Subject: Laser welder for float balls and small housings

Hello,

We build welding equipment for metalworking shops and want to add an automatic pulsed Nd:YAG laser welding machine of 300 W mean power, with a rotary axis. We expect to sell 100 a year and want to build one for about 15,000 euros, without the chiller.

The lead job is a float ball of 110 mm, made of two drawn half shells in ferritic stainless steel. Each has a flat of 24 mm at its pole. The seam round the middle must be watertight. Other round parts weigh up to 3 kg, measure up to 120 mm across and have their centre of gravity up to 40 mm off axis. They are welded at any angle from level to upright, and upright ones stand up to 100 mm above the chuck. The axis should turn at up to 120 degrees a second.

The same machine welds flat work of up to 30 kg and 250 mm high, anywhere on a field of 250 x 180 mm, moving at up to 100 mm/s. The working height changes once a batch. The operator must see the weld spot enlarged without bringing his eyes near the beam.

Customers have 380 V three-phase at 32 A, argon in 6 mm tube, and a 12 kW chiller with 12 mm hoses at 2 bar. The machine stands in a dusty shop, in a laser room with a door contact. Two people must be able to roll it through a 900 mm doorway. It may weigh 320 kg and take up 1.0 x 2.0 m of floor with everything at full travel.

It must not fire with the laser's cover open, without cooling water or with the room door open. The emergency stop must be within reach of a standing operator. After a stop, any stored charge must fall below 60 V within 5 seconds.

Regards,
Product management

## Design

**What moves, and what stays in line**

The work weighs up to 30 kg and the optics must stay aligned, so I first decide which of them travels. A gantry that carries the head over the work needs travelling mirrors or a fibre, and both cost money and alignment time. I keep the beam still and move the work on two crossed slides.

The resonator needs length. The rod is 185 mm long and the mirrors stand 400 mm apart. With pointer, shutter and beam expander in the same line, the bench comes to 1,024 mm. It could lie inside a longer cabinet and send the beam up a telescopic tube, but then every height change moves an optical joint. I put the whole bench on a lift column instead, lengthwise over the cabinet, so laser, head and lens rise as one piece. The cabinet below is 560 mm wide and 800 mm high, and a table stand is bolted to its front.

**Light and stored energy**

Diode pumping would save power, but the price rules it out, and the customer's chiller can take a lamp's heat. At about 3% efficiency, 300 W of light needs 10 kW: 330 J at 30 Hz. Six capacitors of 3,300 uF make 19.8 mF. At 450 V they hold 2,000 J, so one pulse takes only a sixth.

That charge must go after a stop. From the charger's limit of 500 V, a bank 20% over its rating would take 5.0 s to reach 60 V through 100 ohm, which leaves no margin. The dump resistor therefore has 82 ohm. With capacitors of nominal size its time constant is 1.62 s, and from 450 V to 60 V takes 1.62 x ln 7.5 = 3.3 s. From 500 V it takes 3.4 s, and 4.1 s with the oversize bank.

Both mirrors are flat and stand 200 mm from the rod's middle. With the rod's refractive index, the effective arm is 158 mm. I estimate the hot rod's thermal lens at 265 mm, so g1 x g2 = (1 - 158/265)² = 0.16, which is stable. A -60 and a 125 mm lens widen the beam 2.1 times, and a 125 mm lens focuses it. The bending mirror lets visible light through, so a camera above it looks straight down the beam and feeds a monitor.

**Lifting 27 kg by hand**

Bench, head, platform, rods and screw come to about 27 kg. A motorised lift needs a motor, driver and switches, for a setting made once a batch. The cost aim decides for a handwheel.

A Tr20x4 screw at 30% efficiency needs 265 N x 4 mm / (2π x 0.3) = 0.56 N m at the nut. A 2:1 bevel pair brings that to about 0.3 N m at the wheel, or 10 N on its handle. The thread's lead angle of 4 degrees holds the load by friction. The price is 2 mm a turn, so the full 300 mm takes 150 turns.

Two 30 mm rods run in ball bushes 123 mm long. The head's overhang and a 50 N lean on it make about 50 N m. Shared by two bushes over some 100 mm, that is 250 N at each end, against a rating of 2,490 N. At full height the same lean bends the rods enough to lower the focus by about 0.4 mm, so nobody should lean on the head during a weld.

**The slides**

Both axes use one design in two lengths, with 370 and 200 mm of travel. The long X travel also lets the beam reach 68 mm past the plate's left edge, for round work that hangs out there. A 10 mm lead makes 100 mm/s at 600 rpm, where a size 23 stepper still gives about 0.9 N m: 0.9 x 2π x 0.9 / 0.010 = 509 N. X carries about 58 kg with full work, which takes 116 N at 2 m/s². The screw is rated 10.8 kN.

The X slide has the worst of it, with 30 kg at the plate's front edge and the Y slide run out by 100 mm: the work's tipping moment is 294 N x 0.275 m = 81 N m. Over rails 72 mm apart that is 1,120 N on two carriages, and the rails are rated 11.4 kN. Belts would be cheaper, but a ball screw holds position better under a stepper without an encoder.

**Turning and tilting round work**

With the spindle level, 3 kg at 40 mm off axis asks for 1.2 N m. A size 17 stepper gives 0.35 N m at speed, so it cannot drive the chuck directly. Through a worm and a 48-tooth wheel, at 21% efficiency, it gives 0.35 x 48 x 0.21 = 3.5 N m. The worm also holds without a brake. At 120 degrees a second the motor turns at 960 rpm.

The spindle runs in two 30205 taper roller bearings. Work at the ball's distance plus the chuck put about 200 N on the front one, which is light duty.

The unit tilts on a 10 mm shaft between two cheeks, and curved slots stop it at 0 and 90 degrees. Level, the overhang makes roughly 14 N m. Two M8 screws at 64 mm radius hold that by friction with under 1 kN each. The level spindle stands 68 mm over the plate: a 120 mm part clears it by 8 mm and the jaws, closed on the ball's adapter, by 7.6 mm.

Jaws opened much wider than 40 mm would hit the plate, so a 20 mm spacer goes under the foot for such level work and lifts the spindle to 88 mm. Even on 80 mm, with only 10 mm of their length still in the chuck, the jaws would sweep a radius of 85.3 mm. For upright work the spacer comes out, because with it the focus would reach only 93 mm above the chuck's face. Two M6 x 20 screws hold the foot alone and reach 8.4 mm into the plate. With the spacer the grip grows to 31.6 mm, and two M6 x 40 screws reach just as far. Without it their plain shank would jam in the plate's thread before the heads clamp, so they are kept screwed into the spacer's edge. It lies on the cabinet when it is not in use.

**Making 100 a year**

At this volume I avoid moulds and die-casting dies. The frame is sawn square tube, 31.75 x 3 mm, welded. Most skins are laser-cut steel of 1.9 mm, so openings cost little and folds give stiffness. Most precise pieces are milled from 6061 or turned, with holes kept to standard drills and most faces reached in one or two set-ups.

Bench, slide bodies and head housing are extrusions, because their sections are constant. The bench's metre weighs 6.2 kg, where a solid bar of the same outline weighs 15.6 kg. One slide section serves both axes.

The pump chamber's ends are acetal, which insulates the lamp and stands in water. Motors, rails, screws, worm wheel, chuck, optics and power units are bought.

**Leads, water and stopping**

The lamp pulses of 600 A are 115 A rms, so the lamp leads are 35 mm². They hang in loops in the cabinet and rise through the column, each in its own duct. Signal leads use two more ducts. Water enters and leaves at the bench's rear end and never passes through the cabinet. Argon comes to the nozzle in a free loop of 6 mm tube.

The stop button drops the main contactor. Key, flow switch, hood switch and door contact sit in series and drop the laser's own contactor, so the slides still work for setting up.

**Building and servicing it**

Frame and stand are welded, painted and bolted together; then the trays slide in from the rear. The slides are stacked on the stand and the rotary unit goes on the plate. The lift is built under its plate and lowered into the column. The bench follows, already fitted and aligned, and then the hood, rear wall and side panels close the machine.

For a new lamp, six screws free the hood and four the pump chamber. With its leads and hoses off, it lifts off two dowels that put it back in line. The cover glass unscrews from below while a separate retainer keeps the lens in place.

**Check against the brief**

- Laser power of 300 W: to be tested. The charger gives 10 kW, so an efficiency under 3% needs a larger one.
- Watertight seam: to be tested. At 120 degrees a second the ball's surface runs at 115 mm/s, and 30 Hz would put the spots 3.8 mm apart. That speed is for positioning; a tight seam runs far slower.
- Flat field: met, 300 x 200 mm, with the rotary unit taken off the plate.
- Work height: met, the focus reaches from the plate to 300 mm above it.
- Table load and speed, 30 kg and 100 mm/s: met by calculation.
- Round work: 3 kg and 120 degrees a second met by calculation; level to upright met. 120 mm across met, with the spacer under the foot for level parts gripped on more than 40 mm. A part that offers the chuck no grip needs an adapter, as the ball does. Upright, without the spacer, the focus reaches 113 mm above the chuck's face.
- Enlarged view: met by camera and monitor, 50/125 x 142/12.8 = 4.4 times with a 1-inch sensor and more with a smaller one.
- Supply: met with the service socket idle; 12 kW at 380 V is 18 A of the 32 A, and 30 A at a power factor of 0.6. Hose and tube sizes match.
- Cooling: the lamp's 10 kW is within the chiller's 12 kW, but the flow that 2 bar drives through the chamber must be worked out.
- Dusty shop: open. The hood has no seal and the cabinet's vents no filters; both must be added, and the cabinet's cooling checked with them.
- Doorway: met at 809 mm, with monitor and pedal lifted off and the table centred. The stand's feet screw up and four castors rated 200 kg carry the machine; I estimate 110 kg on the worst one. At 5% rolling resistance, two people push about 70 N each.
- Mass: 280 kg, an estimate to be weighed.
- Floor: met, about 0.88 x 1.78 m with the mains cord's bend.
- Interlocks: met for hood, water and door. A bridged door plug would let the laser fire with the room open, so the plug comes without a bridge and the laser stays off until the room's door contact is wired to it. The head's end plates are only screwed shut, so the laser can fire with one off. That isn't solved: they need switches in series with the hood's.
- Emergency stop: met, on the head's front, 1.14 to 1.44 m above the floor.
- Stored charge: 3.4 s from 500 V with capacitors of nominal size, and 4.1 s with a bank 20% over its rating; to be tested.
- Build cost: not costed; all parts must be priced against the 15,000 euros before release. The hand lift, lamp pumping, open-loop steppers and absence of moulds serve it.

The lift has no sensor, so the operator must run tall work out before he cranks the head down past it. The rotary motor can brush the glare shield, which swings aside. At full power the beam nearly fills the expander sleeve's 18 mm bore and the 20 mm openings after it, so the expander may only be set within a narrow range, which I still have to calculate.

design.py (build123d, millimetres) builds the pieces and their assembly, and ends with product, the parts list, where each made piece names the folder of its shop programs. Part 1 of 6:

FILE: design.py
"""Pulsed Nd:YAG laser welder, 300 W, with hand lift, XY table and tilting rotary chuck."""

import math
from collections import defaultdict

from build123d import *


UP, DOWN, RIGHT, LEFT, BACK, FRONT = (0, 0, 1), (0, 0, -1), (1, 0, 0), (-1, 0, 0), (0, 1, 0), (0, -1, 0)
CUT = Mode.SUBTRACT


def sin(degrees):
    return math.sin(math.radians(degrees))


def cos(degrees):
    return math.cos(math.radians(degrees))


def tan(degrees):
    return math.tan(math.radians(degrees))


def pair(half, middle=0):
    return [middle - half, middle + half]


def row(count, pitch, middle=0):
    return [middle + pitch * (k - (count - 1) / 2) for k in range(count)]


def spots(way, xs, ys, zs):
    """Places on a face, at every x, y and z given; each one's own z points out of the face."""
    turn = {UP: Rot(), DOWN: Rot(180, 0, 0), RIGHT: Rot(0, 90, 0), LEFT: Rot(0, -90, 0), BACK: Rot(-90, 0, 0), FRONT: Rot(90, 0, 0)}[way]
    xs, ys, zs = (v if isinstance(v, list) else [v] for v in (xs, ys, zs))
    return [Pos(x, y, z) * turn for x in xs for y in ys for z in zs]


def spot(way, x, y, z):
    return spots(way, x, y, z)[0]


def circle_of(centre, diameter, count, start=0):
    return [centre * Rot(0, 0, start + 360 * k / count) * Pos(diameter / 2, 0, 0) for k in range(count)]


def raised(places, height):
    return [place * Pos(0, 0, height) for place in places]


def on(frames, places):
    return [frame * place for frame in (frames if isinstance(frames, list) else [frames]) for place in places]


# ---------------------------------------------------------------- Sizes

# Metric screws
PITCH = {3: 0.5, 4: 0.7, 5: 0.8, 6: 1, 8: 1.25, 10: 1.5, 12: 1.75}
TAP_DRILL = {3: 2.5, 4: 3.3, 5: 4.2, 6: 5, 8: 6.8, 10: 8.5, 12: 10.2}
CLEAR = {3: 3.4, 4: 4.5, 5: 5.5, 6: 6.6, 8: 9, 10: 11}
HEAD = {3: 5.5, 4: 7, 5: 8.5, 6: 10, 8: 13, 10: 16}
HEAD_ROOM = {3: 6.5, 4: 8, 5: 10, 6: 11, 8: 15}
HEX_KEY = {3: 2.5, 4: 3, 5: 4, 6: 5, 8: 6, 10: 8}
CLINCH_HOLE, RIVET_NUT_HOLE, RIVET_NUT_HEAD = {3: 4.2, 4: 5.4, 5: 6.4}, 6, 0.5  # nuts for sheet and tube
LEAD_IN, SHIM_T = 0.5, 1  # shims are picked in steps of 0.1 at assembly
EDGE_BREAK = 0.4  # on milled plates that hands meet
DOWEL_D, DOWEL_L, DOWEL_TIGHT, DOWEL_EASY = 5, 16, 4.97, 5.03

# Spindle bearings 30205
TAPER_BORE = 25  # bore
TAPER_OD = 52  # outside diameter
TAPER_T = 16.25  # width in all, back to back
TAPER_B = 15  # width of the inner ring
TAPER_CW = 13  # width of the outer ring
TAPER_RI = 1  # inner ring: corner radius at the back, smallest
TAPER_RO = 1.0  # outer ring: corner radius at the back, smallest
TAPER_ROLLER = 6.3  # roller diameter, middle
TAPER_N = 16  # rollers
TAPER_ANGLE = 13.856  # outer raceway from the axis
TAPER_LEAN = 11.921  # roller axis from the shaft's axis
TAPER_APEX = -82.886  # height where the cones meet
TAPER_S = 93.196  # from there to the roller's middle

# Thrust bearing 51106 of the lift
THRUST_BORE = 30  # bore of the shaft washer
THRUST_OD = 47  # outside diameter of the housing washer
THRUST_H = 11  # height
THRUST_HB = 32  # bore of the housing washer, clear of the shaft
THRUST_R = 0.6  # smallest corner radius of the washers
THRUST_BALL = 6.35  # ball diameter
THRUST_N = 17  # balls

# Push-in gas fitting
FITTING_TUBE = 6  # tube outside diameter
FITTING_D = 5  # thread diameter, major
FITTING_PITCH = 0.8  # thread pitch
FITTING_LT = 4  # thread length
FITTING_HEX = 8  # width across flats
FITTING_HEX_H = 4  # height of the hexagon
FITTING_BODY = 12.8  # body diameter
FITTING_AXIS_H = 13.0  # height of the tube's axis over the seat
FITTING_REACH = 21  # from the thread's axis to the collar's end
FITTING_COLLAR = 2.5  # height of the release collar over the body
FITTING_INSERT = 17  # depth that the tube goes in, from the collar's end
FITTING_ORIFICE = 2.5  # narrowest bore

# Levelling feet
LEVELLER_M = 8  # thread diameter, M
LEVELLER_PITCH = 1.25  # thread pitch
LEVELLER_STUD = 40  # length of thread above the hexagon
LEVELLER_D = 40  # base diameter
LEVELLER_H = 21  # height from the floor to the hexagon's top
LEVELLER_RIM = 3.6  # height of the base's rim
LEVELLER_AF = 10  # hexagon for the spanner, across flats
LEVELLER_HEX = 5  # height of the hexagon
LEVELLER_BALL = 12  # ball diameter
LEVELLER_PAD = 0  # thickness of the rubber pad under the base, 0 for none

# Cabinet; its origin is on the floor, under the middle of the front wall
CABINET_X, CABINET_Y = 143, 460
CABINET = Pos(CABINET_X, CABINET_Y, 0)
CAB_W, CAB_D, CAB_TOP, CAB_BOTTOM = 560, 820, 800, 100
SKIN, THIN, BEND_R = 1.9, 1.21, 2
INNER_W = CAB_W - 2 * SKIN
CONSOLE_OUT, CREASE_Z, SOFFIT_Z, SLOPE = 102, 655, 563, 63
CONSOLE = [(-CONSOLE_OUT + (CAB_TOP - CREASE_Z) / tan(SLOPE), CAB_TOP), (-CONSOLE_OUT, CREASE_Z), (-CONSOLE_OUT, SOFFIT_Z)]
TUBE, TUBE_WALL = 31.75, 3  # frame of square tube
PLUG, PLUG_L = 25.4, 20
CASTOR_D, CASTOR_W, CASTOR_TRAIL, CASTOR_HEAD_D, CASTOR_FORK_T = 75, 45, 26, 70, 4
CASTOR_AXLE = spot(BACK, CASTOR_TRAIL, 0, CASTOR_D / 2 - CAB_BOTTOM)
POST_X, POST_YS = (INNER_W - TUBE) / 2, [SKIN + TUBE / 2, CAB_D - SKIN - TUBE / 2]
POST_L, LONG_L, CROSS_L = CAB_TOP - SKIN - CAB_BOTTOM, CAB_D - 2 * SKIN - 2 * TUBE, INNER_W - 2 * TUBE
STAND_TOP = 400
SILL_Z, LOW_Z, MID_Z, HIGH_Z = CAB_BOTTOM + 72, CAB_BOTTOM + 42, STAND_TOP - TUBE / 2, CAB_TOP - SKIN - TUBE / 2
SEAT_T, SEAT_D = 12.7, 300  # plate under the column
DOOR_SPANS, DOOR_ZS, DOOR_LAP, DOOR_SCREW_IN = [(8, 318), (324, 812)], (105, 742), 50, 40
VENT_L, VENT_W, VENT_PITCH, VENT_ROW, VENT_ROWS, VENT_Z = 50, 5, 64, 24, 16, 380
REAR_SCREW_ZS = [170, 450, 730]  # rear wall and all on it
FAN, FAN_T, FAN_PITCH, FAN_XS, FAN_Z, EXHAUST_XS, EXHAUST_Z = 120, 25, 105, pair(110), 660, pair(100), 256
MAIN_SWITCH, MAIN_SWITCH_W, MAIN_SWITCH_L, MAIN_SWITCH_PLATE_T = (180, 555), 58, 47.6, 6
MAIN_SWITCH_SCREWS = spots(UP, pair(24), pair(24), 0)
MAINS_PORT, GAS_PORT, INTERLOCK_PORT = (180, 480), (-20, 435), (-60, 540)
FRONT_PORTS = {"gas": (-215, 200), "signals": (-45, 260), "motors": (-165, 310)}
GROMMET_D, GROMMET_BORE, GLAND_D, GLAND_L = 20, 15, 25, 28
TOP_PORT = (90, 190)  # for the leads of monitor and pendant
OUTLET, OUTLET_CUT = (155, 437), 38
KEY_SWITCH, RESET_BUTTON = (-30, 605), (-30, 650)  # in the right wall

# Console panels; their origin is the middle of the back
PANEL_X, PANEL_W, PANEL_H, SWITCH_PANEL_H, PANEL_T = 148, 252, 150, 70, 1.52
CONTROL_PANEL = Pos(PANEL_X, -CONSOLE_OUT, CREASE_Z) * Rot(SLOPE, 0, 0) * Pos(0, 80, 0)
SWITCH_PANEL = spot(FRONT, PANEL_X, -CONSOLE_OUT, (CREASE_Z + SOFFIT_Z) / 2)
DISPLAY_X, DISPLAY_Y, DISPLAY_W, DISPLAY_H = -23, 13, 118, 74
BEZEL_W, BEZEL_H, BEZEL_T = 166, 125, 1
KEY_XS, KEY_Y, KEY_W = row(5, 19, -13), -46, 10
PORT_X, PORT_YS, PORT_D = 103, [-22, 31], 17
ROCKER_XS, SOCKET_XS, SPARE_X = row(3, 33.5, -25), [49, 75], 101
PANEL_BOARD_L, PANEL_BOARD_W, BOARD_T, BOARD_EDGE, STANDOFF_H = 166, 116, 1.6, 5, 12
DISPLAY_SCREWS, DISPLAY_HEADER_Y = spots(UP, pair(63), pair(39.5), 0), 39.5  # about the display's middle
IO_BOARD_L, IO_BOARD_W, IO_POST_Y = 160, 100, 22

# Trays and the units on them: length, width, height and places
TRAY_W, TRAY_L, TRAY_T, TRAY_LIP, TRAY_SCREW_X = 480, 810, 2.66, 25, 222
EAR, EAR_T = 12, 3
CHARGER, PULSER, CHOKE, DUMP = (390, 320, 190), (170, 300, 160), (80, 110, 100), (80, 90, 120)
SUPPLY, DRIVER, CONTROLLER = (215, 115, 30), (94, 34, 76), (150, 100, 40)
CONTACTOR, BREAKER, GAS_VALVE, FLOW_SWITCH = (56, 80, 95), (54, 80, 72), (26, 44, 58), (32, 70, 40)
BRANCH_BREAKER, SAFETY_RELAY, EARTH_BAR, EARTH_WAYS = (18, 80, 72), (23, 100, 110), (116, 10, 14), row(10, 11)
CHARGER_AT = Pos(0, 190, 0)
POWER_UNITS = {"Pulse unit": (PULSER, spots(UP, -120, -180, 0)), "Choke": (CHOKE, spots(UP, 50, -38, 0)), "Dump unit": (DUMP, spots(UP, 170, -45, 0))}
CONTROL_UNITS = {
    "Control supply": (SUPPLY, spots(UP, 100, -40, 0)),
    "Motor supply": (SUPPLY, spots(UP, 100, 110, 0)),
    "Stepper driver": (DRIVER, spots(UP, -100, row(3, 70, 20), 0)),
    "Motion controller": (CONTROLLER, spots(UP, -110, -190, 0)),
    "Contactor": (CONTACTOR, spots(UP, [-92, 90], 270, 0)),  # main, laser
    "Safety relay": (SAFETY_RELAY, spots(UP, [-208, -159], 270, 0)),  # stop, laser
    "Breaker": (BREAKER, spots(UP, 185, 270, 0)),
    "Branch breaker": (BRANCH_BREAKER, on(spots(UP, [80, 185], 199, 0), [Rot(0, 0, 90)])),
    "Earth bar": (EARTH_BAR, spots(UP, -105, 360, 0)),
    "Gas valve": (GAS_VALVE, spots(UP, -20, 300, 0)),
}
IO_BOARD = Pos(110, -200, 0)
IO_PLUGS = {
    **{name: (x, 43) for name, x in zip(("laser relay", "stop relay", "main contactor", "supply", "gas", "laser contactor", "dump", "left fan", "right fan"), row(9, 15))},
    **{name: (x, -43) for name, x in zip(("flow", "panel", "lamp switch", "pointer switch", "laser switch", "key"), row(6, 22))},
    **{name: (73, y) for name, y in zip(("shutter", "work lamp", "monitor", "camera", "pointer"), row(5, 14))},
    **{name: (-73, y) for name, y in zip(("hood", "controller", "remote"), row(3, 24))},
}
PANEL_PLUGS = {"interface": (55, -51), "pulse unit": (75, -30), "pedal": (-75, -30)}
TRAY_PORTS = {**{name: (x, -352) for name, (x, z) in FRONT_PORTS.items()}, "pulse unit": (10, -320), "anode": (-195, -28), "cathode": (-195, -264), "charger": (90, 340),
              "dump": (212, -130), "earth": (-185, 5)}
PULSER_POLES = {"minus": (60, 110), "plus": (60, 70), "anode": (60, 15), "cathode": (60, -100), "control": (20, -135), "charger": (-20, 130)}
CHOKE_POLES, CHARGER_POLE_Z, POLE_D, POLE_H = pair(15), 175, 14, 10
DUMP_POLES = {"minus": (-22, 20), "plus": (-22, -20), "coil": (22, 20)}
EARTH_STUD, POWER_EARTH = Pos(60, 370, 0) * Rot(0, 0, 180), Pos(-120, 5, 0) * Rot(0, 0, 180)
FRAME_EARTH, REAR_EARTH = spot(DOWN, 180, 275, CAB_TOP - SKIN - SEAT_T) * Rot(0, 0, -90), spot(FRONT, 40, -SKIN, 560) * Rot(0, 0, -90)
CAPACITOR_D, CAPACITOR_H, CAPACITOR_POLES, CAPACITOR_XS, CAPACITOR_Y, CAPACITOR_ROW = 76, 145, 32, [50, 160], -230, row(3, 90)
BUS_W, BUS_L, BUS_T = 18, 210, 3.04

# Table stand
STAND_XS, STAND_FRONT, LEG_BOTTOM, DECK_BACK = [-114, 287], -150, 45, 231
STAND_MIDDLE, STAND_CROSS_L, STAND_RAIL_L = sum(STAND_XS) / 2, STAND_XS[1] - STAND_XS[0] - TUBE, CABINET_Y - STAND_FRONT - TUBE
DECK_T, MAT_T, MAT_BACK = 12.7, 2, 205
DECK_Z = STAND_TOP - MAT_T
RISER_L, RISER_W, RISER_H, RISER_X, RISER_BOLT_Y = 50, 100, 57, 110, 35

# Slides; the origin is the middle of the underside, the motor is at -x
X_TRAVEL, Y_TRAVEL, X_DRAWN, Y_DRAWN = 370, 200, 70, -85  # 300 x 200 of the travel lies on the plate
X_SLIDE_X, X_SLIDE_Y, X_SLIDE_Z, STAGE_H = 46, -65, DECK_Z + RISER_H, 80
X_SLIDE = Pos(X_SLIDE_X, X_SLIDE_Y, X_SLIDE_Z)
Y_SLIDE = X_SLIDE * Pos(X_DRAWN, 0, STAGE_H) * Rot(0, 0, -90)
SLIDE_W, SLIDE_WALL, SLIDE_WALL_H, SLIDE_FLOOR, SLIDE_GROOVE_ZS = 124, 8, 45, 11, [15, 29]
COVER_W, COVER_TOP, COVER_SKIRT, COVER_SCREW_Y = 112, 68, 10, 36
RAIL_Y, RAIL_Z, RAIL_W, RAIL_PITCH, RAIL_SINK = 36, 10, 15, 60, 5.3  # size 15 profile rail
BLOCK_X, BLOCK_H, BLOCK_HOLES = 34, 28, 26
SADDLE_L, SADDLE_TOP, WING_Y, WING_T, KEEL_W, KEEL_Z = 130, 57, 65, 14, 36, 15
MOUNT_Y, PLATE_SCREW_Y = 20, 40
SCREW_Z, BALL_SCREW_D, BALL_LEAD, NUT_D, NUT_L, NUT_FLANGE_T, NUT_PCD = 34, 16, 10, 28, 47, 10, 38
BUFFER_L, SENSOR_Y, SENSOR_Z, SENSOR_L, SENSOR_RANGE = 20, 40, 47, 45, 6
OVERRUN = 2  # from where a limit switch trips to the buffer, which gives 3 mm under a stalled motor
SENSOR_OUT = BUFFER_L + OVERRUN - SENSOR_RANGE
BEARING_BLOCK_T, BEARING_SHOULDER, END_PLATE_T, BRACKET_L, COUPLING_Z = 22, 3, 12, 48, 10
NEMA23, NEMA23_L, NEMA23_HOLES, NEMA23_PILOT = 56.4, 76, 47.14, 38.1
X_BODY_L, Y_BODY_L = (travel + SADDLE_L + 2 * (BUFFER_L + OVERRUN) for travel in (X_TRAVEL, Y_TRAVEL))
BEARINGS = {"7001": (12, 28, 8), "6000": (10, 26, 8), "608": (8, 22, 7)}
BEARING_FLOAT = 1.5  # end room behind the ball screw's floating bearing

# Work plate
PLATE_L, PLATE_W, PLATE_T, GRID = 315, 350, 10, row(8, 40)
PLATE_X, PLATE_Y, PLATE_TOP = X_SLIDE_X + X_DRAWN, X_SLIDE_Y - Y_DRAWN, X_SLIDE_Z + 2 * STAGE_H + PLATE_T
CHUCK_KEY = Pos(58, -120, PLATE_TOP + 8) * Rot(0, 0, 56) * Rot(0, 90, 0) * Rot(0, 0, -math.degrees(math.asin(4 / 58)))

# Tilt bracket; its origin is on the work plate, under the pivot
PIVOT_X, PIVOT_H, PIVOT_D, PIVOT_L, TILT = 211, 36, 10, 136, 17
BRACKET = Pos(PIVOT_X, 0, PLATE_TOP)
FOOT_XS, FOOT_W, FOOT_T, FOOT_SLOT_Y, FOOT_SLOT_L = (-33, 50), 200, 10, 80, 64
SPACER_T = 20  # goes under the foot for level work that is gripped on more than 40
CHEEK_Y, CHEEK_T, CHEEK_R, CLAMP_R, CHEEK_SCREW_XS = 58, 12, 77, 64, [-20, 36]

# Rotary unit; z is the spindle, x points to the motor, the origin lies in the middle of the tilt plate
PIVOT_DROP = 32  # the level spindle stands 68 over the plate; the jaws, closed on the adapter, sweep a radius of 60.4
ROTARY = BRACKET * Pos(0, 0, PIVOT_H) * Rot(0, TILT - 90, 0) * Pos(PIVOT_DROP, 0, 0)
TILT_PLATE_XS, TILT_PLATE_T = (-44, 80), 16
CASE_H, CASE_W, CASE_STEP, CASE_BACK, CASE_FRONT, LID_T = 84, 104, 46, TILT_PLATE_T / 2, 80, 8
CASE_SCREWS = spots(DOWN, pair(20), pair(40), CASE_BACK)
LID_SCREWS = spots(UP, pair(35), pair(45), CASE_FRONT)
GEAR_ROOM_D, GEAR_ROOM_Z, LID_SPIGOT_Z, SLEEVE_RIM_D, SLEEVE_RIM_T = 62, 37, 60, 70, 4
SPINDLE_D, SEAL_D = TAPER_BORE, 35
REAR_CUP_Z, FRONT_CUP_Z, SEAL_Z = 34, 63, 80.5
WORM_Y, WORM_Z, WORM_MODULE, WHEEL_TEETH, WHEEL_W, LEAD_ANGLE, BACKLASH = 31, 46, 1, 48, 10, 4.1, 0.12
WORM_LEAD, WORM_OD, WORM_ROOT, WORM_GAP, WORM_HALF, WORM_SHOULDER, WORM_END = 3.15, 15.8, 11.4, 0.7, 11, 24, 60
WORM, WORM_PHASE = spot(RIGHT, 0, WORM_Y, WORM_Z), -90
WORM_SEAT = WORM_SHOULDER + BEARINGS["608"][2]
WORM_JOURNAL, WORM_BORE, CUP_SEAT = BEARINGS["608"][0] + 0.005, BEARINGS["608"][1] - 0.01, TAPER_OD - 0.02  # k5, M7 and N7
WORM_CAP, CAP_D, CAP_T, CAP_SCREWS = WORM * spot(DOWN, 0, 0, -CASE_H / 2), 40, 3, circle_of(Pos(), 31, 3)
KEY_B, KEY_H, KEY_L, KEY_SUNK, HUB_KEYWAY = 8, 7, 20, 4, 15.8  # DIN 6885
NECK_D, NECK_FLANGE, NECK_FLANGE_T, NECK_TOP = 30, 44, 12, 86
NECK_SCREW_X, NECK_DIMPLE = 38, 2
NECK_SET_SCREW = spot(BACK, NECK_SCREW_X, CASE_W / 2, WORM_Z)
NEMA17, NEMA17_L, NEMA17_HOLES, NEMA17_PILOT = 42.3, 60, 31, 22
FLANGE_D, FLANGE_Z, CHUCK_Z = 103, 89, 96
NOSE_Z, REGISTER_Z, DRIVE_PIN_D, DRIVE_PIN_R = FLANGE_Z + 3, CHUCK_Z + 3, 5, 12
CHUCK_D, CHUCK_H, CHUCK_RECESS, CHUCK_PCD, JAW_W, JAW_ANGLE = 100, 55, 72, 84, 14, 30  # K11-100 chuck
CHUCK_SCREWS = circle_of(spot(DOWN, 0, 0, FLANGE_Z), CHUCK_PCD, 3)
SHANK_D, SHANK_L, ADAPTER_D, ADAPTER_T = 30, 29, 82, 6
MAGNET_D, MAGNET_BORE, MAGNET_T, BALL_D, BALL_FLAT_D, BALL_SEAT_H = 80, 60, 10, 110, 24, 2.45
BALL_POLE = math.sqrt(BALL_D**2 - BALL_FLAT_D**2) / 2
MAGNET_Z = CHUCK_Z + CHUCK_H + SHANK_L + ADAPTER_T
BALL_Z = MAGNET_Z + BALL_SEAT_H + BALL_POLE

# Column and lift; the origin is on the floor, under the lift screw
COLUMN_X, COLUMN_Y = -5, 605
COLUMN = Pos(COLUMN_X, COLUMN_Y, 0)
COLUMN_W, COLUMN_D, COLUMN_T, COLUMN_BEND_R, COLUMN_TOP = 142, 246, 3.42, 4, 965
FLANGE_W, FLANGE_L, FLANGE_T, WELL_W, WELL_L = 180, 276, 9.53, 132, 230
COLUMN_H = COLUMN_TOP - CAB_TOP - 2 * FLANGE_T
FLANGE_BOLTS = spots(UP, pair(81), row(3, 123), 0)
COLUMN_PLATE_T, PLATFORM_Z, PLATFORM_T = 13, 1255, 15  # platform and top of the bellows
BELLOWS_Z, PLEATS, PLEAT_DEPTH = COLUMN_TOP + COLUMN_PLATE_T, 46, 7
LIFT_DOWN, LIFT_UP = 190, 110  # the focus goes from the work plate's face to 300 above it
GUIDE_Y, GUIDE_D, GUIDE_SUNK = 90, 30, 3
BUSH_D, BUSH_L, BUSH_FLANGE, BUSH_FLANGE_T, BUSH_PCD, STOP_D, STOP_WASHER_T = 45, 123, 58, 10, 60, 40, 6
STOP_SLEEVE_L = PLATFORM_Z - BELLOWS_Z - BUSH_FLANGE_T - LIFT_DOWN
GUIDE_L = GUIDE_SUNK + STOP_SLEEVE_L + LIFT_DOWN + BUSH_L + LIFT_UP
CRANK_Z, CRANK_D, CRANK_HOLE, HANDWHEEL_X, HANDWHEEL_D = 934, 12, 19, -90, 82
BEVEL_MODULE, PINION_TEETH, BEVEL_TEETH, BEVEL_FACE, PINION_BACK, BEVEL_BACK = 2, 16, 32, 10, 46, 33
LIFT_SCREW_D, LIFT_LEAD, LIFT_SCREW_L, LIFT_NUT_D, TONGUE_W, TONGUE_H = 20, 4, 505, 30, 12, 4  # Tr20x4
YOKE_XS, YOKE_WALL, YOKE_W, YOKE_Z, YOKE_FLOOR = (-62, 53), 13, 56, 871, 14
GREASE_WAY_D = 16  # through the yoke, from the column's greasing hole to screw and gears
YOKE_SCREWS = spots(UP, [YOKE_XS[0] + YOKE_WALL / 2, YOKE_XS[1] - YOKE_WALL / 2], pair(18), 0)
DUCT_X, SIGNAL_DUCT_Y, LAMP_DUCT_Y, DUCT_D = -44, 44, 96, 20  # each lamp lead has a duct of its own
BENCH_BOLTS = spots(UP, pair(50), pair(120), 0)

# Optical bench; its origin is on the underside, at the back of the head. All on it
BEAM_X, HEAD_BACK = 5, 72
BENCH_Z = PLATFORM_Z + PLATFORM_T
BENCH = Pos(COLUMN_X, HEAD_BACK, BENCH_Z)
BENCH_W, BENCH_L, BENCH_FLOOR, RIB_T, RIB_H, BENCH_END_T, HOOD_H = 144, 1000, 12, 10, 40, 12, 115
HOOD_ROOM = 0.5  # the end plates narrow by this on each side toward the hood's bends
AXIS_X, AXIS_Z, CHAMBER_Y = BEAM_X - COLUMN_X, 62, COLUMN_Y - HEAD_BACK
AXIS_H = AXIS_Z - BENCH_FLOOR
BENCH_END_SCREWS = [(x, z) for x in pair((BENCH_W - RIB_T) / 2) for z in (BENCH_FLOOR / 2, RIB_H - 6)]
HOOD_SCREW_YS, HOOD_SCREW_Z = row(3, 450, BENCH_END_T + BENCH_L / 2), 22
MOUNT_W, MOUNT_BASE_T, MOUNT_GRIP, MOUNT_T, MIRROR_D, MIRROR_T = 50, 10, 6, 20, 20, 5
RESONATOR_ARM = 200  # from the rod's middle to each mirror: g1 x g2 is 0.16 with the rod's thermal lens of 265 mm at full power
STAND_YS = {"expander": 170, "shutter": 255, "output mirror": CHAMBER_Y - RESONATOR_ARM + MOUNT_T - MIRROR_T, "rear mirror": CHAMBER_Y + RESONATOR_ARM + MOUNT_T, "pointer": 972}
# The water keeps to the bench's right side and leaves by its rear end; all leads keep to the left
WATER_Y, ELBOW_REACH, ELBOW_SPIGOT, WATER_PORTS, DRAINS = 76, 15, 30, [(46, 92), (46, 34)], spots(UP, 54, [CHAMBER_Y + 160, 935], BENCH_FLOOR)
FLOW_SWITCH_AT, HOOD_SWITCH = Pos(33, 865, BENCH_FLOOR), (20, 30, 16)
HOOD_SWITCH_AT = spot(FRONT, -42, 0, HOOD_H - HOOD_SWITCH[1] / 2 - 3)  # on the rear end plate
BENCH_EARTH = Pos(-50, CHAMBER_Y + 230, BENCH_FLOOR) * Rot(0, 0, -90)
OPTIC_W, OPTIC_T, OPTIC_FOOT, OPTIC_FOOT_T, OPTIC_PCD, APERTURE = 56, 10, 30, 8, 40, 20
OPTIC_BOLTS = spots(UP, pair(18), 21, 0)
EXPANDER_L, EXPANDER_BORE, EXPANDER_OD, EXPANDER_FLANGE_D, EXPANDER_FLANGE, SLEEVE_L = 60, 25, 31, 50, 6, 36
EXPANDER_THROAT = 12  # the beam's way behind the diverging lens
CHAMBER_L, CHAMBER_D, CHAMBER_BORE, CHAMBER_PCD, CHAMBER_END_T, CHAMBER_END_W = 130, 66, 44, 57, 25, 70
ROD_D, ROD_L, LAMP_D, LAMP_L, LAMP_RISE, FLOW_TUBE_D, GLAND_T = 8, 185, 10, 210, 18, 15, 5
SEAL_CORD, SEAL_DEPTH, SEAL_WIDTH, WATER_THREAD = 2, 1.6, 2.6, 13.16  # G1/4 water ports
CHAMBER_FOOT_L, CHAMBER_FOOT_T, CHAMBER_BOLT_X, GLAND_SCREW_X, LUG_X, LUG_D = 18, 10, 27, 11.5, 11.5, 5
REFLECTOR_D, REFLECTOR_W, JACKET_X, JACKET_WAY = 42, 30, 18, 5  # a fifth of the water flows between reflector and body
SIDE_PLAY, END_PLAY = 0.4, 1.5  # round the quartz and the ceramic
LAMP_CLAMP_D, LAMP_CLAMP_L, LAMP_LEAD_Z, LAMP_LEAD_D = 16, 24, 17, 12

# Head; the lens parts have their origin on the floor, under the beam
BEAM = Pos(BEAM_X, 0, 0)
HEAD_W, HEAD_D, HEAD_R, HEAD_WALL, HEAD_REAR_WALL, HEAD_GROOVE = 100, 96, 10, 4, 8, 23
HEAD_Z, HEAD_H, HEAD_PLATE_T = 1004, 376, 6  # top
HEAD_AT = Pos(COLUMN_X, HEAD_BACK - HEAD_D / 2, HEAD_Z)
HEAD_CORNERS = spots(UP, pair(HEAD_W / 2 - 8), pair(HEAD_D / 2 - 8), 0)
HEAD_BOLTS, HEAD_WIRE_WAY, STOP_WIRE_WAY, CAMERA_WIRE_WAY = [(x, z) for x in pair(30) for z in (22, 100)], (-26, 60), (-29, 76), (-58, 92)
SEAT_BACK = HEAD_BACK - HEAD_REAR_WALL
SEAT_OUTLET = 22  # the beam's way down from the bending mirror
SEAT_DOWELS, SEAT_SLOT_L, SEAT_SLOT_DEPTH = spots(UP, pair(17), 10, 0), 6.5, 9
WORK_LEAD_XS, WORK_LEAD_Y, WORK_LEAD_Z = row(2, 56, AXIS_X), -24, AXIS_Z + 30  # the work lamp's lead lies over the mirror seat and hangs down the right wall, clear of the beam
STOP_STATION, STOP_AT = (68, 68, 54), spot(FRONT, 0, -HEAD_D / 2, BENCH_Z - HEAD_Z + 58)  # faces the operator, 1.1 to 1.4 m above the floor
BARREL_D, BARREL_THREAD, BARREL_BORE, BARREL_END, RING_THREAD = 42, 32, 26, 936, 40
RING_D, RING_Z, RING_H, COLLAR_Z, NOZZLE_COLLAR_T, C_MOUNT = 53, 931, 14.5, 946, 6, 25.4
LENS_D, LENS_EDGE, LENS_SUNK, RETAINER_T, WINDOW_D, WINDOW_T = 30, 4, 4.5, 4, 35, 2
FOCUS_Z = 815  # 125 under the lens, and 0.5 more for the cover glass
COLLAR_SCREWS = [Rot(0, 0, turn) * spot(RIGHT, RING_THREAD / 2, 0, NOZZLE_COLLAR_T / 2) for turn in (30, 85)]
CAMERA_TUBE_H = 34
POST_D, POST_L_NOZZLE, POST_LEAN, POST_SUNK = 8, 48, 10, 9
GAS_BLOCK_AT, GAS_BLOCK_XS, GAS_BLOCK_T, GAS_BLOCK_H = Pos(-16, 28, 901), (-8, 26), 16, 34
POST = Pos(3, 0, GAS_BLOCK_H / 2) * Rot(0, -POST_LEAN, 0)
PIPE_D, PIPE_WALL, PIPE_R, PIPE_RUN, PIPE_DROP, PIPE_SUNK = 4, 0.6, 10, 26, 14, 6
NOZZLE_BLOCK_XS, NOZZLE_BLOCK_T, NOZZLE_BLOCK_H = (-16, 11), 12, 19
NOZZLE_D, NOZZLE_WALL, NOZZLE_STEM, NOZZLE_R, NOZZLE_BEND, NOZZLE_TIP, NOZZLE_SUNK, NOZZLE_AIM = 6.35, 1, 17, 16, 26, 20, 9, 32
SHIELD_T, SHIELD_W, SHIELD_ZS, SHIELD_SWING = 3, 21, (-71, 37), [-11, 110]  # about its pivot; the lower edge is 5 above the focus
SHIELD_PIVOT, SHIELD_PIN_D, SHIELD_PIN_L = spot(FRONT, 21, -GAS_BLOCK_T / 2, -10), 4, 4
EYE_X, EYE_Y = 37, -3
LAMP_AT, GOOSENECK_R, GOOSENECK_ARC, GOOSENECK_STUD = spot(RIGHT, HEAD_W / 2, -14, 81), 39, 116, 9
MONITOR = Pos(368, 482, CAB_TOP) * Rot(0, 0, -25)
PENDANT = Pos(155, 490, CAB_TOP)
FOOT_SPACER = Pos(300, 950, CAB_TOP)  # where it lies when not in use

# On the floor
PLUG_D = 70
MAINS_PLUG, PEDAL = spot(RIGHT, 420, 1480, PLUG_D / 2), Pos(375, 230, 0)


# ---------------------------------------------------------------- Features

def block(xs, ys, zs, mode=Mode.ADD):
    with Locations((xs[0], ys[0], zs[0])):
        Box(xs[1] - xs[0], ys[1] - ys[0], zs[1] - zs[0], align=Align.MIN, mode=mode)


def boss(places, d, height):
    with Locations(places):
        Cylinder(d / 2, height, align=(Align.CENTER, Align.CENTER, Align.MIN))


def bore(places, d, depth):
    with Locations(places):
        Cylinder(d / 2, depth, align=(Align.CENTER, Align.CENTER, Align.MAX), mode=CUT)


def window(places, width, height, depth):
    with Locations(places):
        Box(width, height, depth, align=(Align.CENTER, Align.CENTER, Align.MAX), mode=CUT)


def seat(places, d, depth, lead_in=LEAD_IN):
    """A bore with a chamfered mouth."""
    bore(places, d, depth)
    with Locations(places):
        Cone(d / 2, d / 2 + lead_in, lead_in, align=(Align.CENTER, Align.CENTER, Align.MAX), mode=CUT)


def tap(places, m, depth):
    """A blind thread; the core hole runs on for the tap's lead."""
    bore(places, m, depth)
    bore(places, TAP_DRILL[m], depth + 3 * PITCH[m])


def counterbore(places, m, sunk, depth):
    bore(places, CLEAR[m], depth)
    bore(places, HEAD_ROOM[m], sunk)


def countersink(places, m, depth):
    seat(places, CLEAR[m], depth, (2.24 * m - CLEAR[m]) / 2)  # ISO 10642 head


def outline(points, plane=Plane.XY):
    return Face(Wire.make_polygon([plane.from_local_coords(point) for point in points]))


def turned(*profile, mode=Mode.ADD):
    """Revolves a profile of (diameter, z) about z."""
    revolve(outline([(d / 2, z) for d, z in profile], Plane.XZ), Axis.Z, mode=mode)


def slab(length, width, zs, radius, centre=(0, 0), mode=Mode.ADD):
    """A rectangle with round corners, between two heights."""
    face = Face.make_rect(length, width, Plane((*centre, zs[0])))
    extrude(face.fillet_2d(radius, face.vertices()), zs[1] - zs[0], dir=UP, mode=mode)


def octagon(side, corner, zs):
    face = Face.make_rect(side, side, Plane.XY.offset(zs[0]))
    extrude(face.chamfer_2d(corner, corner, face.vertices()), zs[1] - zs[0], dir=UP)


def hexagon(flats, zs, mode=Mode.ADD):
    r = flats / 2 / cos(30)
    extrude(outline([(r * cos(60 * k), r * sin(60 * k)) for k in range(6)], Plane.XY.offset(zs[0])), zs[1] - zs[0], dir=UP, mode=mode)


def folded(points, thickness, radius, plane):
    """The section of a bent sheet: points run anticlockwise round its outside."""
    path = [Vector(point) for point in points]
    inward = [Vector(UP).cross(b - a).normalized() for a, b in zip(path, path[1:])]
    inside = [p + (a + b) * (thickness / (1 + a.dot(b))) for p, a, b in zip(path, inward[:1] + inward, inward + inward[-1:])]
    face = Face(Wire.make_polygon(path + inside[::-1]))
    for corners, r in ((inside[1:-1], radius), (path[1:-1], radius + thickness)):
        face = face.fillet_2d(r, [face.vertices().sort_by_distance(corner)[0] for corner in corners])
    return plane * face


def channel(width, top, bottom):
    return [(width / 2, bottom), (width / 2, top), (-width / 2, top), (-width / 2, bottom)]


def ring(inside, outside, height):
    with BuildPart() as part:
        turned((inside, 0), (outside, 0), (outside, height), (inside, height))
    return part.part


def square_tube(length):
    slab(TUBE, TUBE, pair(length / 2), TUBE_WALL)
    window(Pos(0, 0, length / 2), TUBE - 2 * TUBE_WALL, TUBE - 2 * TUBE_WALL, length)


# ---------------------------------------------------------------- Standard parts

def make_cap_screw(m, length):
    with BuildPart() as screw:
        turned((0, -length), (0.8 * m, -length), (m, 0.1 * m - length), (m, 0), (HEAD[m], 0), (HEAD[m], 0.9 * m), (HEAD[m] - 0.2 * m, m), (0, m))
        hexagon(HEX_KEY[m], (0.45 * m, m), CUT)
    return screw.part


def make_button_screw(m, length):
    with BuildPart() as screw:
        turned((0, -length), (0.8 * m, -length), (m, 0.1 * m - length), (m, 0), (1.9 * m, 0), (1.9 * m, 0.1 * m), (1.5 * m, 0.38 * m), (0.8 * m, 0.55 * m), (0, 0.55 * m))
        hexagon(0.63 * m, (0.2 * m, 0.55 * m), CUT)
    return screw.part


def make_countersunk_screw(m, length):
    with BuildPart() as screw:
        turned((0, -length), (0.8 * m, -length), (m, 0.1 * m - length), (m, -0.62 * m), (2.24 * m, 0), (0, 0))
        hexagon(0.63 * m, (-0.44 * m, 0), CUT)
    return screw.part


def make_set_screw(m, length):
    with BuildPart() as screw:
        turned((0, -length), (0.76 * m, -length), (m, 0.12 * m - length), (m, 0), (0, 0))
        hexagon(m / 2, (-0.4 * length, 0), CUT)
    return screw.part


def make_thumb_screw(m, length, head, height):
    with BuildPart() as screw:
        turned((0, -length), (m, -length), (m, 0), (0.7 * head, 0), (0.7 * head, height / 3), (head, height / 3), (head, height - 0.6), (head - 1.2, height), (0, height))
    return screw.part


def make_nut(m, flats, height):
    with BuildPart() as nut:
        hexagon(flats, (0, height))
        bore(Pos(0, 0, height), m, height)
    return nut.part


def make_nylon_insert_nut():
    with BuildPart() as nut:
        add(make_nut(4, 7, 3.2))
        turned((4, 3.2), (6.6, 3.2), (5.6, 5), (4, 5))
    return nut.part


def make_clinch_nut(m, outside, height):
    with BuildPart() as nut:
        turned((m, -0.9), (CLINCH_HOLE[m], -0.9), (CLINCH_HOLE[m], 0), (outside, 0), (outside, height), (m, height))
    return nut.part


def make_rivet_nut():
    # Setting folds its neck to a collar behind the tube's wall
    with BuildPart() as nut:
        turned((4, -10), (RIVET_NUT_HOLE, -10), (RIVET_NUT_HOLE, 0), (6.9, 0), (6.9, RIVET_NUT_HEAD), (4.7, RIVET_NUT_HEAD), (4.7, -5.5), (4, -5.5))
    return nut.part


def make_dowel(d, length):
    with BuildPart() as pin:
        boss(Pos(), d, length)
        chamfer(pin.edges().filter_by(GeomType.CIRCLE), d / 10)
    return pin.part


def make_lock_nut(m, outside, nose, height):
    """A round bearing nut, turned by pin holes in its face."""
    with BuildPart() as nut:
        turned((m, 0), (nose, 0), (outside, 2.5), (outside, height), (m, height))
        bore(circle_of(Pos(0, 0, height), (m + outside) / 2, 4), 2.5, 3)
    return nut.part


def make_inner_ring(number):
    d, outside, width = BEARINGS[number]
    return ring(d, d + 0.32 * (outside - d), width)


def make_outer_ring(number):
    d, outside, width = BEARINGS[number]
    with BuildPart() as race:
        inside, lip = d + 0.32 * (outside - d) + 0.1, outside - 0.3 * (outside - d)
        turned((inside, 0.3), (lip, 0.3), (lip, 0), (outside, 0), (outside, width), (lip, width), (lip, width - 0.3), (inside, width - 0.3))
    return race.part


def make_taper_outer_ring():
    slope = math.tan(math.radians(TAPER_ANGLE))
    with BuildPart() as ring:
        Cylinder(TAPER_OD / 2, TAPER_CW, align=(Align.CENTER, Align.CENTER, Align.MIN))
        fillet(ring.edges().filter_by(GeomType.CIRCLE).sort_by(Axis.Z)[0], TAPER_RO)
        Cone(0.04 - TAPER_APEX * slope, 0.04 + (TAPER_CW - TAPER_APEX) * slope, TAPER_CW, align=(Align.CENTER, Align.CENTER, Align.MIN), mode=Mode.SUBTRACT)
    return ring.part


def make_taper_inner_ring():
    half = math.radians(TAPER_ANGLE - TAPER_LEAN)  # the roller's own taper
    slope = math.tan(math.radians(TAPER_LEAN) - half)
    long = 0.68 * TAPER_B
    low, high = TAPER_T - 0.87 * TAPER_B, TAPER_T - 0.19 * TAPER_B  # the raceway lies between two ribs
    r_low, r_high = (low - TAPER_APEX) * slope + 0.05, (high - TAPER_APEX) * slope + 0.05
    cage = (TAPER_BORE + TAPER_OD) / 4 + 0.2 * TAPER_ROLLER
    flare = 0.41 * TAPER_B * math.tan(math.radians(TAPER_LEAN))
    with BuildPart() as ring:
        with Locations((0, 0, (low + high) / 2)):
            Cone(cage - flare, cage + flare, 0.82 * TAPER_B)
            Cone(cage - flare - 0.12 * TAPER_ROLLER, cage + flare - 0.12 * TAPER_ROLLER, 0.82 * TAPER_B, mode=Mode.SUBTRACT)
        with Locations(*[Rot(0, 0, 360 * k / TAPER_N) * Pos(0, 0, TAPER_APEX) * Rot(0, TAPER_LEAN, 0) * Pos(0, 0, TAPER_S) for k in range(TAPER_N)]):
            Cone((TAPER_S - long / 2) * math.tan(half), (TAPER_S + long / 2) * math.tan(half), long)
        with BuildSketch(Plane.XZ):
            Polygon((TAPER_BORE / 2, TAPER_T - TAPER_B), (r_low + 0.12 * TAPER_ROLLER, TAPER_T - TAPER_B), (r_low + 0.12 * TAPER_ROLLER, low), (r_low, low), (r_high, high),
                    (r_high + 0.35 * TAPER_ROLLER, high), (r_high + 0.35 * TAPER_ROLLER, TAPER_T), (TAPER_BORE / 2, TAPER_T), align=None)
        revolve(axis=Axis.Z)
        fillet(ring.edges().filter_by(GeomType.CIRCLE).group_by(Axis.Z)[-1].sort_by(SortBy.RADIUS)[0], TAPER_RI)
    return ring.part


def thrust_helper(bore, outside):
    with BuildPart() as washer:
        Cylinder(outside / 2, (THRUST_H - 0.55 * THRUST_BALL) / 2, align=(Align.CENTER, Align.CENTER, Align.MIN))
        Cylinder(bore / 2, THRUST_H, mode=Mode.SUBTRACT)
        fillet(washer.edges().filter_by(GeomType.CIRCLE).group_by(Axis.Z)[0], THRUST_R)
        with Locations((0, 0, THRUST_H / 2 + 0.02 * THRUST_BALL - 0.02)):
            Torus((THRUST_BORE + THRUST_OD) / 4, 0.52 * THRUST_BALL, mode=Mode.SUBTRACT)  # the groove that the balls run in
    return washer.part


def make_thrust_housing_washer():
    return thrust_helper(THRUST_HB, THRUST_OD)


def make_thrust_balls():
    with BuildPart() as balls:
        Cylinder((THRUST_BORE + THRUST_OD) / 4 + 0.58 * THRUST_BALL, 0.35 * THRUST_BALL)  # the cage
        Cylinder((THRUST_BORE + THRUST_OD) / 4 - 0.58 * THRUST_BALL, THRUST_H, mode=Mode.SUBTRACT)
        with PolarLocations((THRUST_BORE + THRUST_OD) / 4, THRUST_N):
            Sphere(THRUST_BALL / 2)
    return Pos(0, 0, THRUST_H / 2) * balls.part


def make_thrust_shaft_washer():
    return Location((0, 0, THRUST_H), (180, 0, 0)) * thrust_helper(THRUST_BORE, THRUST_OD - 0.2)


def make_fitting_stud():
    with BuildPart() as stud:
        with BuildSketch():
            RegularPolygon(FITTING_HEX / 2, 6, major_radius=False)
        extrude(amount=FITTING_HEX_H)
        Cylinder(FITTING_D / 2, FITTING_LT, align=(Align.CENTER, Align.CENTER, Align.MAX))
        chamfer(stud.faces().sort_by(Axis.Z)[0].edges(), FITTING_PITCH * 0.6)
        Cylinder(FITTING_ORIFICE / 2 + 1, FITTING_HEX_H + 4, align=(Align.CENTER, Align.CENTER, Align.MIN))  # the body swivels on this
        Cylinder(FITTING_ORIFICE / 2, 80, mode=Mode.SUBTRACT)
    return stud.part


def make_fitting_body():
    up, out = (Align.CENTER, Align.CENTER, Align.MIN), (0, 90, 0)
    with BuildPart() as body:
        with Locations((0, 0, FITTING_HEX_H + 0.1)):
            Cylinder(FITTING_BODY / 2, FITTING_AXIS_H - FITTING_HEX_H - 0.1, align=up)
        with Locations(Location((0, 0, FITTING_AXIS_H), out)):
            Cylinder(FITTING_BODY / 2, FITTING_REACH - FITTING_COLLAR, align=up)
            Sphere(FITTING_BODY / 2)
        chamfer(body.faces().sort_by(Axis.X)[-1].edges(), 0.6)
        with Locations((0, 0, FITTING_HEX_H)):
            Cylinder(FITTING_ORIFICE / 2 + 1.05, 4.1, align=up, mode=Mode.SUBTRACT)
            Cylinder(FITTING_ORIFICE / 2, FITTING_AXIS_H - FITTING_HEX_H, align=up, mode=Mode.SUBTRACT)
        with Locations(Location((0, 0, FITTING_AXIS_H), out)):
            Cylinder(FITTING_ORIFICE / 2, FITTING_REACH, align=up, mode=Mode.SUBTRACT)
        with Locations(Location((FITTING_REACH - FITTING_INSERT, 0, FITTING_AXIS_H), out)):
            Cylinder(FITTING_TUBE / 2 + 0.1, FITTING_INSERT, align=up, mode=Mode.SUBTRACT)  # the tube stops here
        with Locations(Location((FITTING_REACH - FITTING_COLLAR - 6, 0, FITTING_AXIS_H), out)):
            Cylinder(FITTING_TUBE / 2 + 1, 6, align=up, mode=Mode.SUBTRACT)  # room for the collar's sleeve
    return body.part


def make_fitting_collar():
    up, out, x = (Align.CENTER, Align.CENTER, Align.MIN), (0, 90, 0), FITTING_REACH - FITTING_COLLAR
    with BuildPart() as collar:
        with Locations(Location((x - 4.5, 0, FITTING_AXIS_H), out)):
            Cylinder(FITTING_TUBE / 2 + 0.95, 4.5 + FITTING_COLLAR, align=up)
        with Locations(Location((x + 1.1, 0, FITTING_AXIS_H), out)):
            Cylinder(FITTING_TUBE / 2 + 2, FITTING_COLLAR - 1.1, align=up)
        chamfer(collar.faces().sort_by(Axis.X)[-1].edges(), 0.3)
        with Locations(Location((x, 0, FITTING_AXIS_H), out)):
            Cylinder(FITTING_TUBE / 2 + 0.1, 20, mode=Mode.SUBTRACT)
    return collar.part


def make_leveller_stud():
    ball = LEVELLER_PAD + 3 + LEVELLER_BALL / 2 - LEVELLER_H
    with BuildPart() as stud:
        Cylinder(LEVELLER_M / 2, LEVELLER_STUD, align=(Align.CENTER, Align.CENTER, Align.MIN))
        chamfer(stud.edges().sort_by(Axis.Z)[-1], LEVELLER_PITCH * 0.6)
        with BuildSketch():
            RegularPolygon(LEVELLER_AF / 2, 6, major_radius=False)
        extrude(amount=-LEVELLER_HEX)
        with Locations((0, 0, ball)):
            Sphere(LEVELLER_BALL / 2)
            Cylinder(LEVELLER_BALL * 0.29, -LEVELLER_HEX - ball, align=(Align.CENTER, Align.CENTER, Align.MIN))
    return stud.part


def make_leveller_base():
    floor = -LEVELLER_H
    ball = floor + LEVELLER_PAD + 3 + LEVELLER_BALL / 2
    top = ball + LEVELLER_BALL * 0.24  # the socket closes over the ball and holds it
    with BuildPart() as base:
        with BuildSketch(Plane.XZ):
            with BuildLine():
                Polyline((0, floor + LEVELLER_PAD), (LEVELLER_D / 2, floor + LEVELLER_PAD), (LEVELLER_D / 2, floor + LEVELLER_PAD + LEVELLER_RIM), (LEVELLER_BALL * 0.85, top - LEVELLER_BALL * 0.2), (LEVELLER_BALL * 0.72, top), (0, top), close=True)
            make_face()
        revolve(axis=Axis.Z)
        fillet(base.edges().filter_by(GeomType.CIRCLE).group_by(SortBy.RADIUS)[-1].sort_by(Axis.Z)[-1], LEVELLER_RIM * 0.4)
        if LEVELLER_PAD:  # the rubber pad, set in a little from the rim
            with Locations((0, 0, floor)):
                Cylinder(LEVELLER_D / 2 - 1, LEVELLER_PAD, align=(Align.CENTER, Align.CENTER, Align.MIN))
        with Locations((0, 0, ball)):
            Sphere(LEVELLER_BALL / 2 + 0.1, mode=Mode.SUBTRACT)
    return base.part


def make_o_ring(inside):
    with BuildPart() as seal:
        Torus((inside + SEAL_CORD) / 2, SEAL_CORD / 2)
    return seal.part


def make_coupling(outside, length, first, second):
    with BuildPart() as coupling:
        waist, hub = outside - 2, length / 3
        turned((first, 0), (outside, 0), (outside, hub), (waist, hub), (waist, 2 * hub), (outside, 2 * hub), (outside, length), (second, length), (second, length / 2), (first, length / 2))
    return coupling.part


def make_cord_grip():
    with BuildPart() as grip:
        turned((4.4, 1), (PORT_D + 1, 1), (PORT_D + 2, 0), (PORT_D, 0), (PORT_D, -PANEL_T), (PORT_D + 0.8, -PANEL_T), (PORT_D - 1, -8), (PORT_D - 2.5, -8), (PORT_D - 2.5, 0), (8, 0), (8, -8), (4.4, -8))
    return grip.part


def make_grommet(sheet):
    with BuildPart() as grommet:
        lip = GROMMET_D + 5
        turned((GROMMET_BORE, 2), (lip - 2, 2), (lip, 0), (GROMMET_D, 0), (GROMMET_D, -sheet), (lip - 2, -sheet), (GROMMET_D, -sheet - 2), (GROMMET_BORE, -sheet - 2))
    return grommet.part


# ---------------------------------------------------------------- Cabinet

POST_MIDDLE = CAB_BOTTOM + POST_L / 2
COLUMN_IN_CABINET = (COLUMN_X - CABINET_X, COLUMN_Y - CABINET_Y)
STAND_BOLT_XS = [x - CABINET_X for x in STAND_XS]


def stand_bolt_holes(places):
    """The head passes the tube's back and bears inside its front."""
    counterbore(places, 8, TUBE_WALL, TUBE)


def make_front_post():
    with BuildPart() as post:
        square_tube(POST_L)
        stand_bolt_holes(spots(BACK, STAND_BOLT_XS[0] + POST_X, TUBE / 2, [LOW_Z - POST_MIDDLE, MID_Z - POST_MIDDLE]))
    return post.part


def make_rear_post():
    with BuildPart() as post:
        square_tube(POST_L)
        bore(spots(BACK, 0, TUBE / 2, [z - POST_MIDDLE for z in REAR_SCREW_ZS]), RIVET_NUT_HOLE, TUBE_WALL)
    return post.part


def make_long_rail():
    with BuildPart() as rail:
        square_tube(LONG_L)
    return rail.part

def make_cross_rail():
    with BuildPart() as rail:
        square_tube(CROSS_L)
        bore(spots(LEFT, -TUBE / 2, 0, pair(TRAY_SCREW_X)), RIVET_NUT_HOLE, TUBE_WALL)
    return rail.part


def make_front_rail():
    with BuildPart() as rail:
        add(make_cross_rail())
        stand_bolt_holes(spot(BACK, 0, TUBE / 2, STAND_BOLT_XS[1]))
    return rail.part


def make_castor_plug():
    with BuildPart() as plug:
        block(pair(PLUG / 2), pair(PLUG / 2), (-PLUG_L, 0))
        bore(Pos(), 12, PLUG_L)
    return plug.part


def make_stand_plug():
    """Its boss is flush with the tube's end and takes the bolt's pull; the weld lies round it."""
    with BuildPart() as plug:
        block(pair(PLUG / 2), pair(PLUG / 2), (-PLUG_L, -5))
        boss(Pos(0, 0, -5), 15, 5)
        bore(Pos(), 8, PLUG_L)
    return plug.part


def make_column_seat():
    with BuildPart() as plate:
        block(pair(CROSS_L / 2), (SKIN, SEAT_D), (0, SEAT_T))
        slab(WELL_W, WELL_L, (0, SEAT_T), 6, COLUMN_IN_CABINET, CUT)
        bore(on(Pos(*COLUMN_IN_CABINET, SEAT_T), FLANGE_BOLTS), 8, SEAT_T)
        bore(Pos(*TOP_PORT, SEAT_T), 2 * GLAND_D, SEAT_T)
        bore(Pos(FRAME_EARTH.position.X, FRAME_EARTH.position.Y, SEAT_T), 5, SEAT_T)
    return plate.part


def panel_screws(height):
    return spots(UP, row(3, PANEL_W / 2 - 5), pair(height / 2 - 5), 0)


def make_top_cover():
    """Top, sloped console, fascia and soffit, folded from one sheet."""
    with BuildPart() as cover:
        extrude(folded([(CAB_D, CAB_TOP), *CONSOLE, (0, SOFFIT_Z)], SKIN, BEND_R, Plane.YZ), INNER_W / 2, both=True)
        slab(WELL_W, WELL_L, (CAB_TOP - SKIN, CAB_TOP), 6, COLUMN_IN_CABINET, CUT)
        bore(on(Pos(*COLUMN_IN_CABINET, CAB_TOP), FLANGE_BOLTS), CLEAR[8], SKIN)
        bore(Pos(*TOP_PORT, CAB_TOP), GLAND_D + 0.3, SKIN)
        for panel, height in ((CONTROL_PANEL, PANEL_H), (SWITCH_PANEL, SWITCH_PANEL_H)):
            window(raised([panel], 1), PANEL_W - 22, height - 22, SKIN + 2)
            bore(raised(on(panel, panel_screws(height)), 1), CLINCH_HOLE[3], SKIN + 2)
    return cover.part


def door_screws(span):
    """A side panel's own x points up, its y to the back."""
    return spots(UP, row(3, (DOOR_ZS[1] - DOOR_ZS[0]) / 2 - DOOR_SCREW_IN), pair((span[1] - span[0]) / 2 - DOOR_SCREW_IN), 0)


def make_left_wall():
    with BuildPart() as wall:
        with BuildSketch(Plane.YZ) as side:
            Polygon((CAB_D, CAB_BOTTOM), (CAB_D, CAB_TOP), *CONSOLE, (0, SOFFIT_Z), (0, CAB_BOTTOM), align=None)
            fillet([v for v in side.vertices() if v.X < -1], BEND_R + SKIN)
        extrude(amount=SKIN)
        for span in DOOR_SPANS:
            middle = spot(LEFT, 0, sum(span) / 2, sum(DOOR_ZS) / 2)
            window(middle, DOOR_ZS[1] - DOOR_ZS[0] - 2 * DOOR_LAP, span[1] - span[0] - 2 * DOOR_LAP, SKIN)
            bore(on(middle, door_screws(span)), CLINCH_HOLE[4], SKIN)
    return wall.part


def make_right_wall():
    with BuildPart() as wall:
        add(make_left_wall())
        bore([spot(LEFT, 0, *place) for place in (KEY_SWITCH, RESET_BUTTON)], 22.3, SKIN)  # 22 mm control holes, IEC 60947-5-1
    return wall.part


def side_panel(span):
    width = span[1] - span[0]
    with BuildPart() as panel:
        with BuildSketch():
            RectangleRounded(DOOR_ZS[1] - DOOR_ZS[0], width, 4)
            with Locations((VENT_Z - sum(DOOR_ZS) / 2, 0)), GridLocations(VENT_ROW, VENT_PITCH, VENT_ROWS, (width - 2 * DOOR_LAP) // VENT_PITCH):
                SlotOverall(VENT_L, VENT_W, rotation=90, mode=CUT)
        extrude(amount=THIN)
        bore(raised(door_screws(span), THIN), CLEAR[4], THIN)
    return panel.part


def make_front_side_panel():
    return side_panel(DOOR_SPANS[0])


def make_rear_side_panel():
    return side_panel(DOOR_SPANS[1])


def make_front_wall():
    with BuildPart() as wall:
        block(pair(INNER_W / 2), (0, SKIN), (CAB_BOTTOM, SOFFIT_Z + SKIN))
        bore(spots(FRONT, STAND_BOLT_XS, 0, [LOW_Z, MID_Z]), CLEAR[8], SKIN)
        for name, (x, z) in FRONT_PORTS.items():
            bore(spot(FRONT, x, 0, z), GROMMET_D if name == "gas" else GLAND_D + 0.3, SKIN)
        window(spot(FRONT, OUTLET[0], 0, OUTLET[1]), OUTLET_CUT, OUTLET_CUT, SKIN)
    return wall.part


FAN_SCREWS = spots(UP, pair(FAN_PITCH / 2), pair(FAN_PITCH / 2), 0)


def make_rear_wall():
    with BuildPart() as wall:
        block(pair(INNER_W / 2 - 1), (-SKIN, 0), (CAB_BOTTOM, CAB_TOP - SKIN - 1))
        bore(spots(BACK, pair(POST_X), 0, REAR_SCREW_ZS), CLEAR[4] + 0.5, SKIN)
        fans, switch = spots(BACK, FAN_XS, 0, FAN_Z), spot(BACK, MAIN_SWITCH[0], 0, MAIN_SWITCH[1])
        bore(on(fans, FAN_SCREWS) + on(switch, MAIN_SWITCH_SCREWS), CLEAR[4], SKIN)
        bore(switch, 12, SKIN)
        bore(REAR_EARTH, CLINCH_HOLE[5], SKIN)
        for fan in fans + spots(BACK, EXHAUST_XS, 0, EXHAUST_Z):
            for y in row(11, 10):  # finger-proof grille
                window(fan * Pos(0, y), 2 * math.sqrt((FAN / 2 - 3) ** 2 - y**2), 6, SKIN)
        for (x, z), d in ((MAINS_PORT, 32), (GAS_PORT, 14), (INTERLOCK_PORT, 12)):
            bore(spot(BACK, x, 0, z), d + 0.3, SKIN)
    return wall.part


def make_castor():
    inside = CASTOR_W / 2 + 1
    outside = inside + CASTOR_FORK_T
    with BuildPart() as castor:
        turned((0, 25), (12, 25), (12, 0), (24, 0), (24, -6), (CASTOR_HEAD_D, -8), (CASTOR_HEAD_D, -18), (0, -18))
        for y in (-outside, inside):
            extrude(outline([(-20, -18), (20, -18), (36, -66), (26, -72), (16, -68)], Plane.XZ.offset(-y)), CASTOR_FORK_T, dir=BACK)
        boss(CASTOR_AXLE * Pos(0, 0, -outside - 2), 10, 2 * (outside + 2))
        block((18, 66), pair(12), (-19, -16))  # brake pedal
    return castor.part


def make_castor_wheel():
    with BuildPart() as wheel:
        add(ring(10, CASTOR_D, CASTOR_W))
        fillet(wheel.edges().filter_by(GeomType.CIRCLE).group_by(SortBy.RADIUS)[-1], 5)
    return wheel.part


def make_fan():
    with BuildPart() as fan:
        slab(FAN, FAN, (0, FAN_T), 6)
        bore(Pos(0, 0, FAN_T), FAN - 4, FAN_T)
        boss(Pos(), 44, FAN_T - 2)
        block(pair(FAN / 2 - 1), pair(3), (0, 3))
        with Locations([place * Rot(30, 0, 0) for place in circle_of(Pos(0, 0, 14), 72, 7)]):
            Box(38, 22, 1.5)
        bore(raised(FAN_SCREWS, FAN_T), CLEAR[4], FAN_T)
    return fan.part


def make_bulkhead(thread, flats, way, length):
    """A gland or hose union that goes through a wall."""
    with BuildPart() as fitting:
        boss(Pos(0, 0, -12), thread, 12 + length)
        hexagon(flats, (0, 8))
        bore(Pos(0, 0, length), way, length + 12)
    return fitting.part


def make_main_switch():
    with BuildPart() as switch:
        slab(MAIN_SWITCH_W, MAIN_SWITCH_W, (0, MAIN_SWITCH_L), 4)
        bore(on(Rot(180, 0, 0), MAIN_SWITCH_SCREWS), 4, 12)
        bore(spot(DOWN, 0, 0, 0), 8, 10)
    return switch.part


def make_main_switch_knob():
    with BuildPart() as knob:
        slab(64, 64, (0, MAIN_SWITCH_PLATE_T), 4)
        turned((0, -SKIN - 8), (8, -SKIN - 8), (8, 0), (38, 0), (38, 14), (0, 14))
        slab(12, 44, (14, 32), 4)
        bore(raised(MAIN_SWITCH_SCREWS, MAIN_SWITCH_PLATE_T), CLEAR[4], MAIN_SWITCH_PLATE_T)
    return knob.part
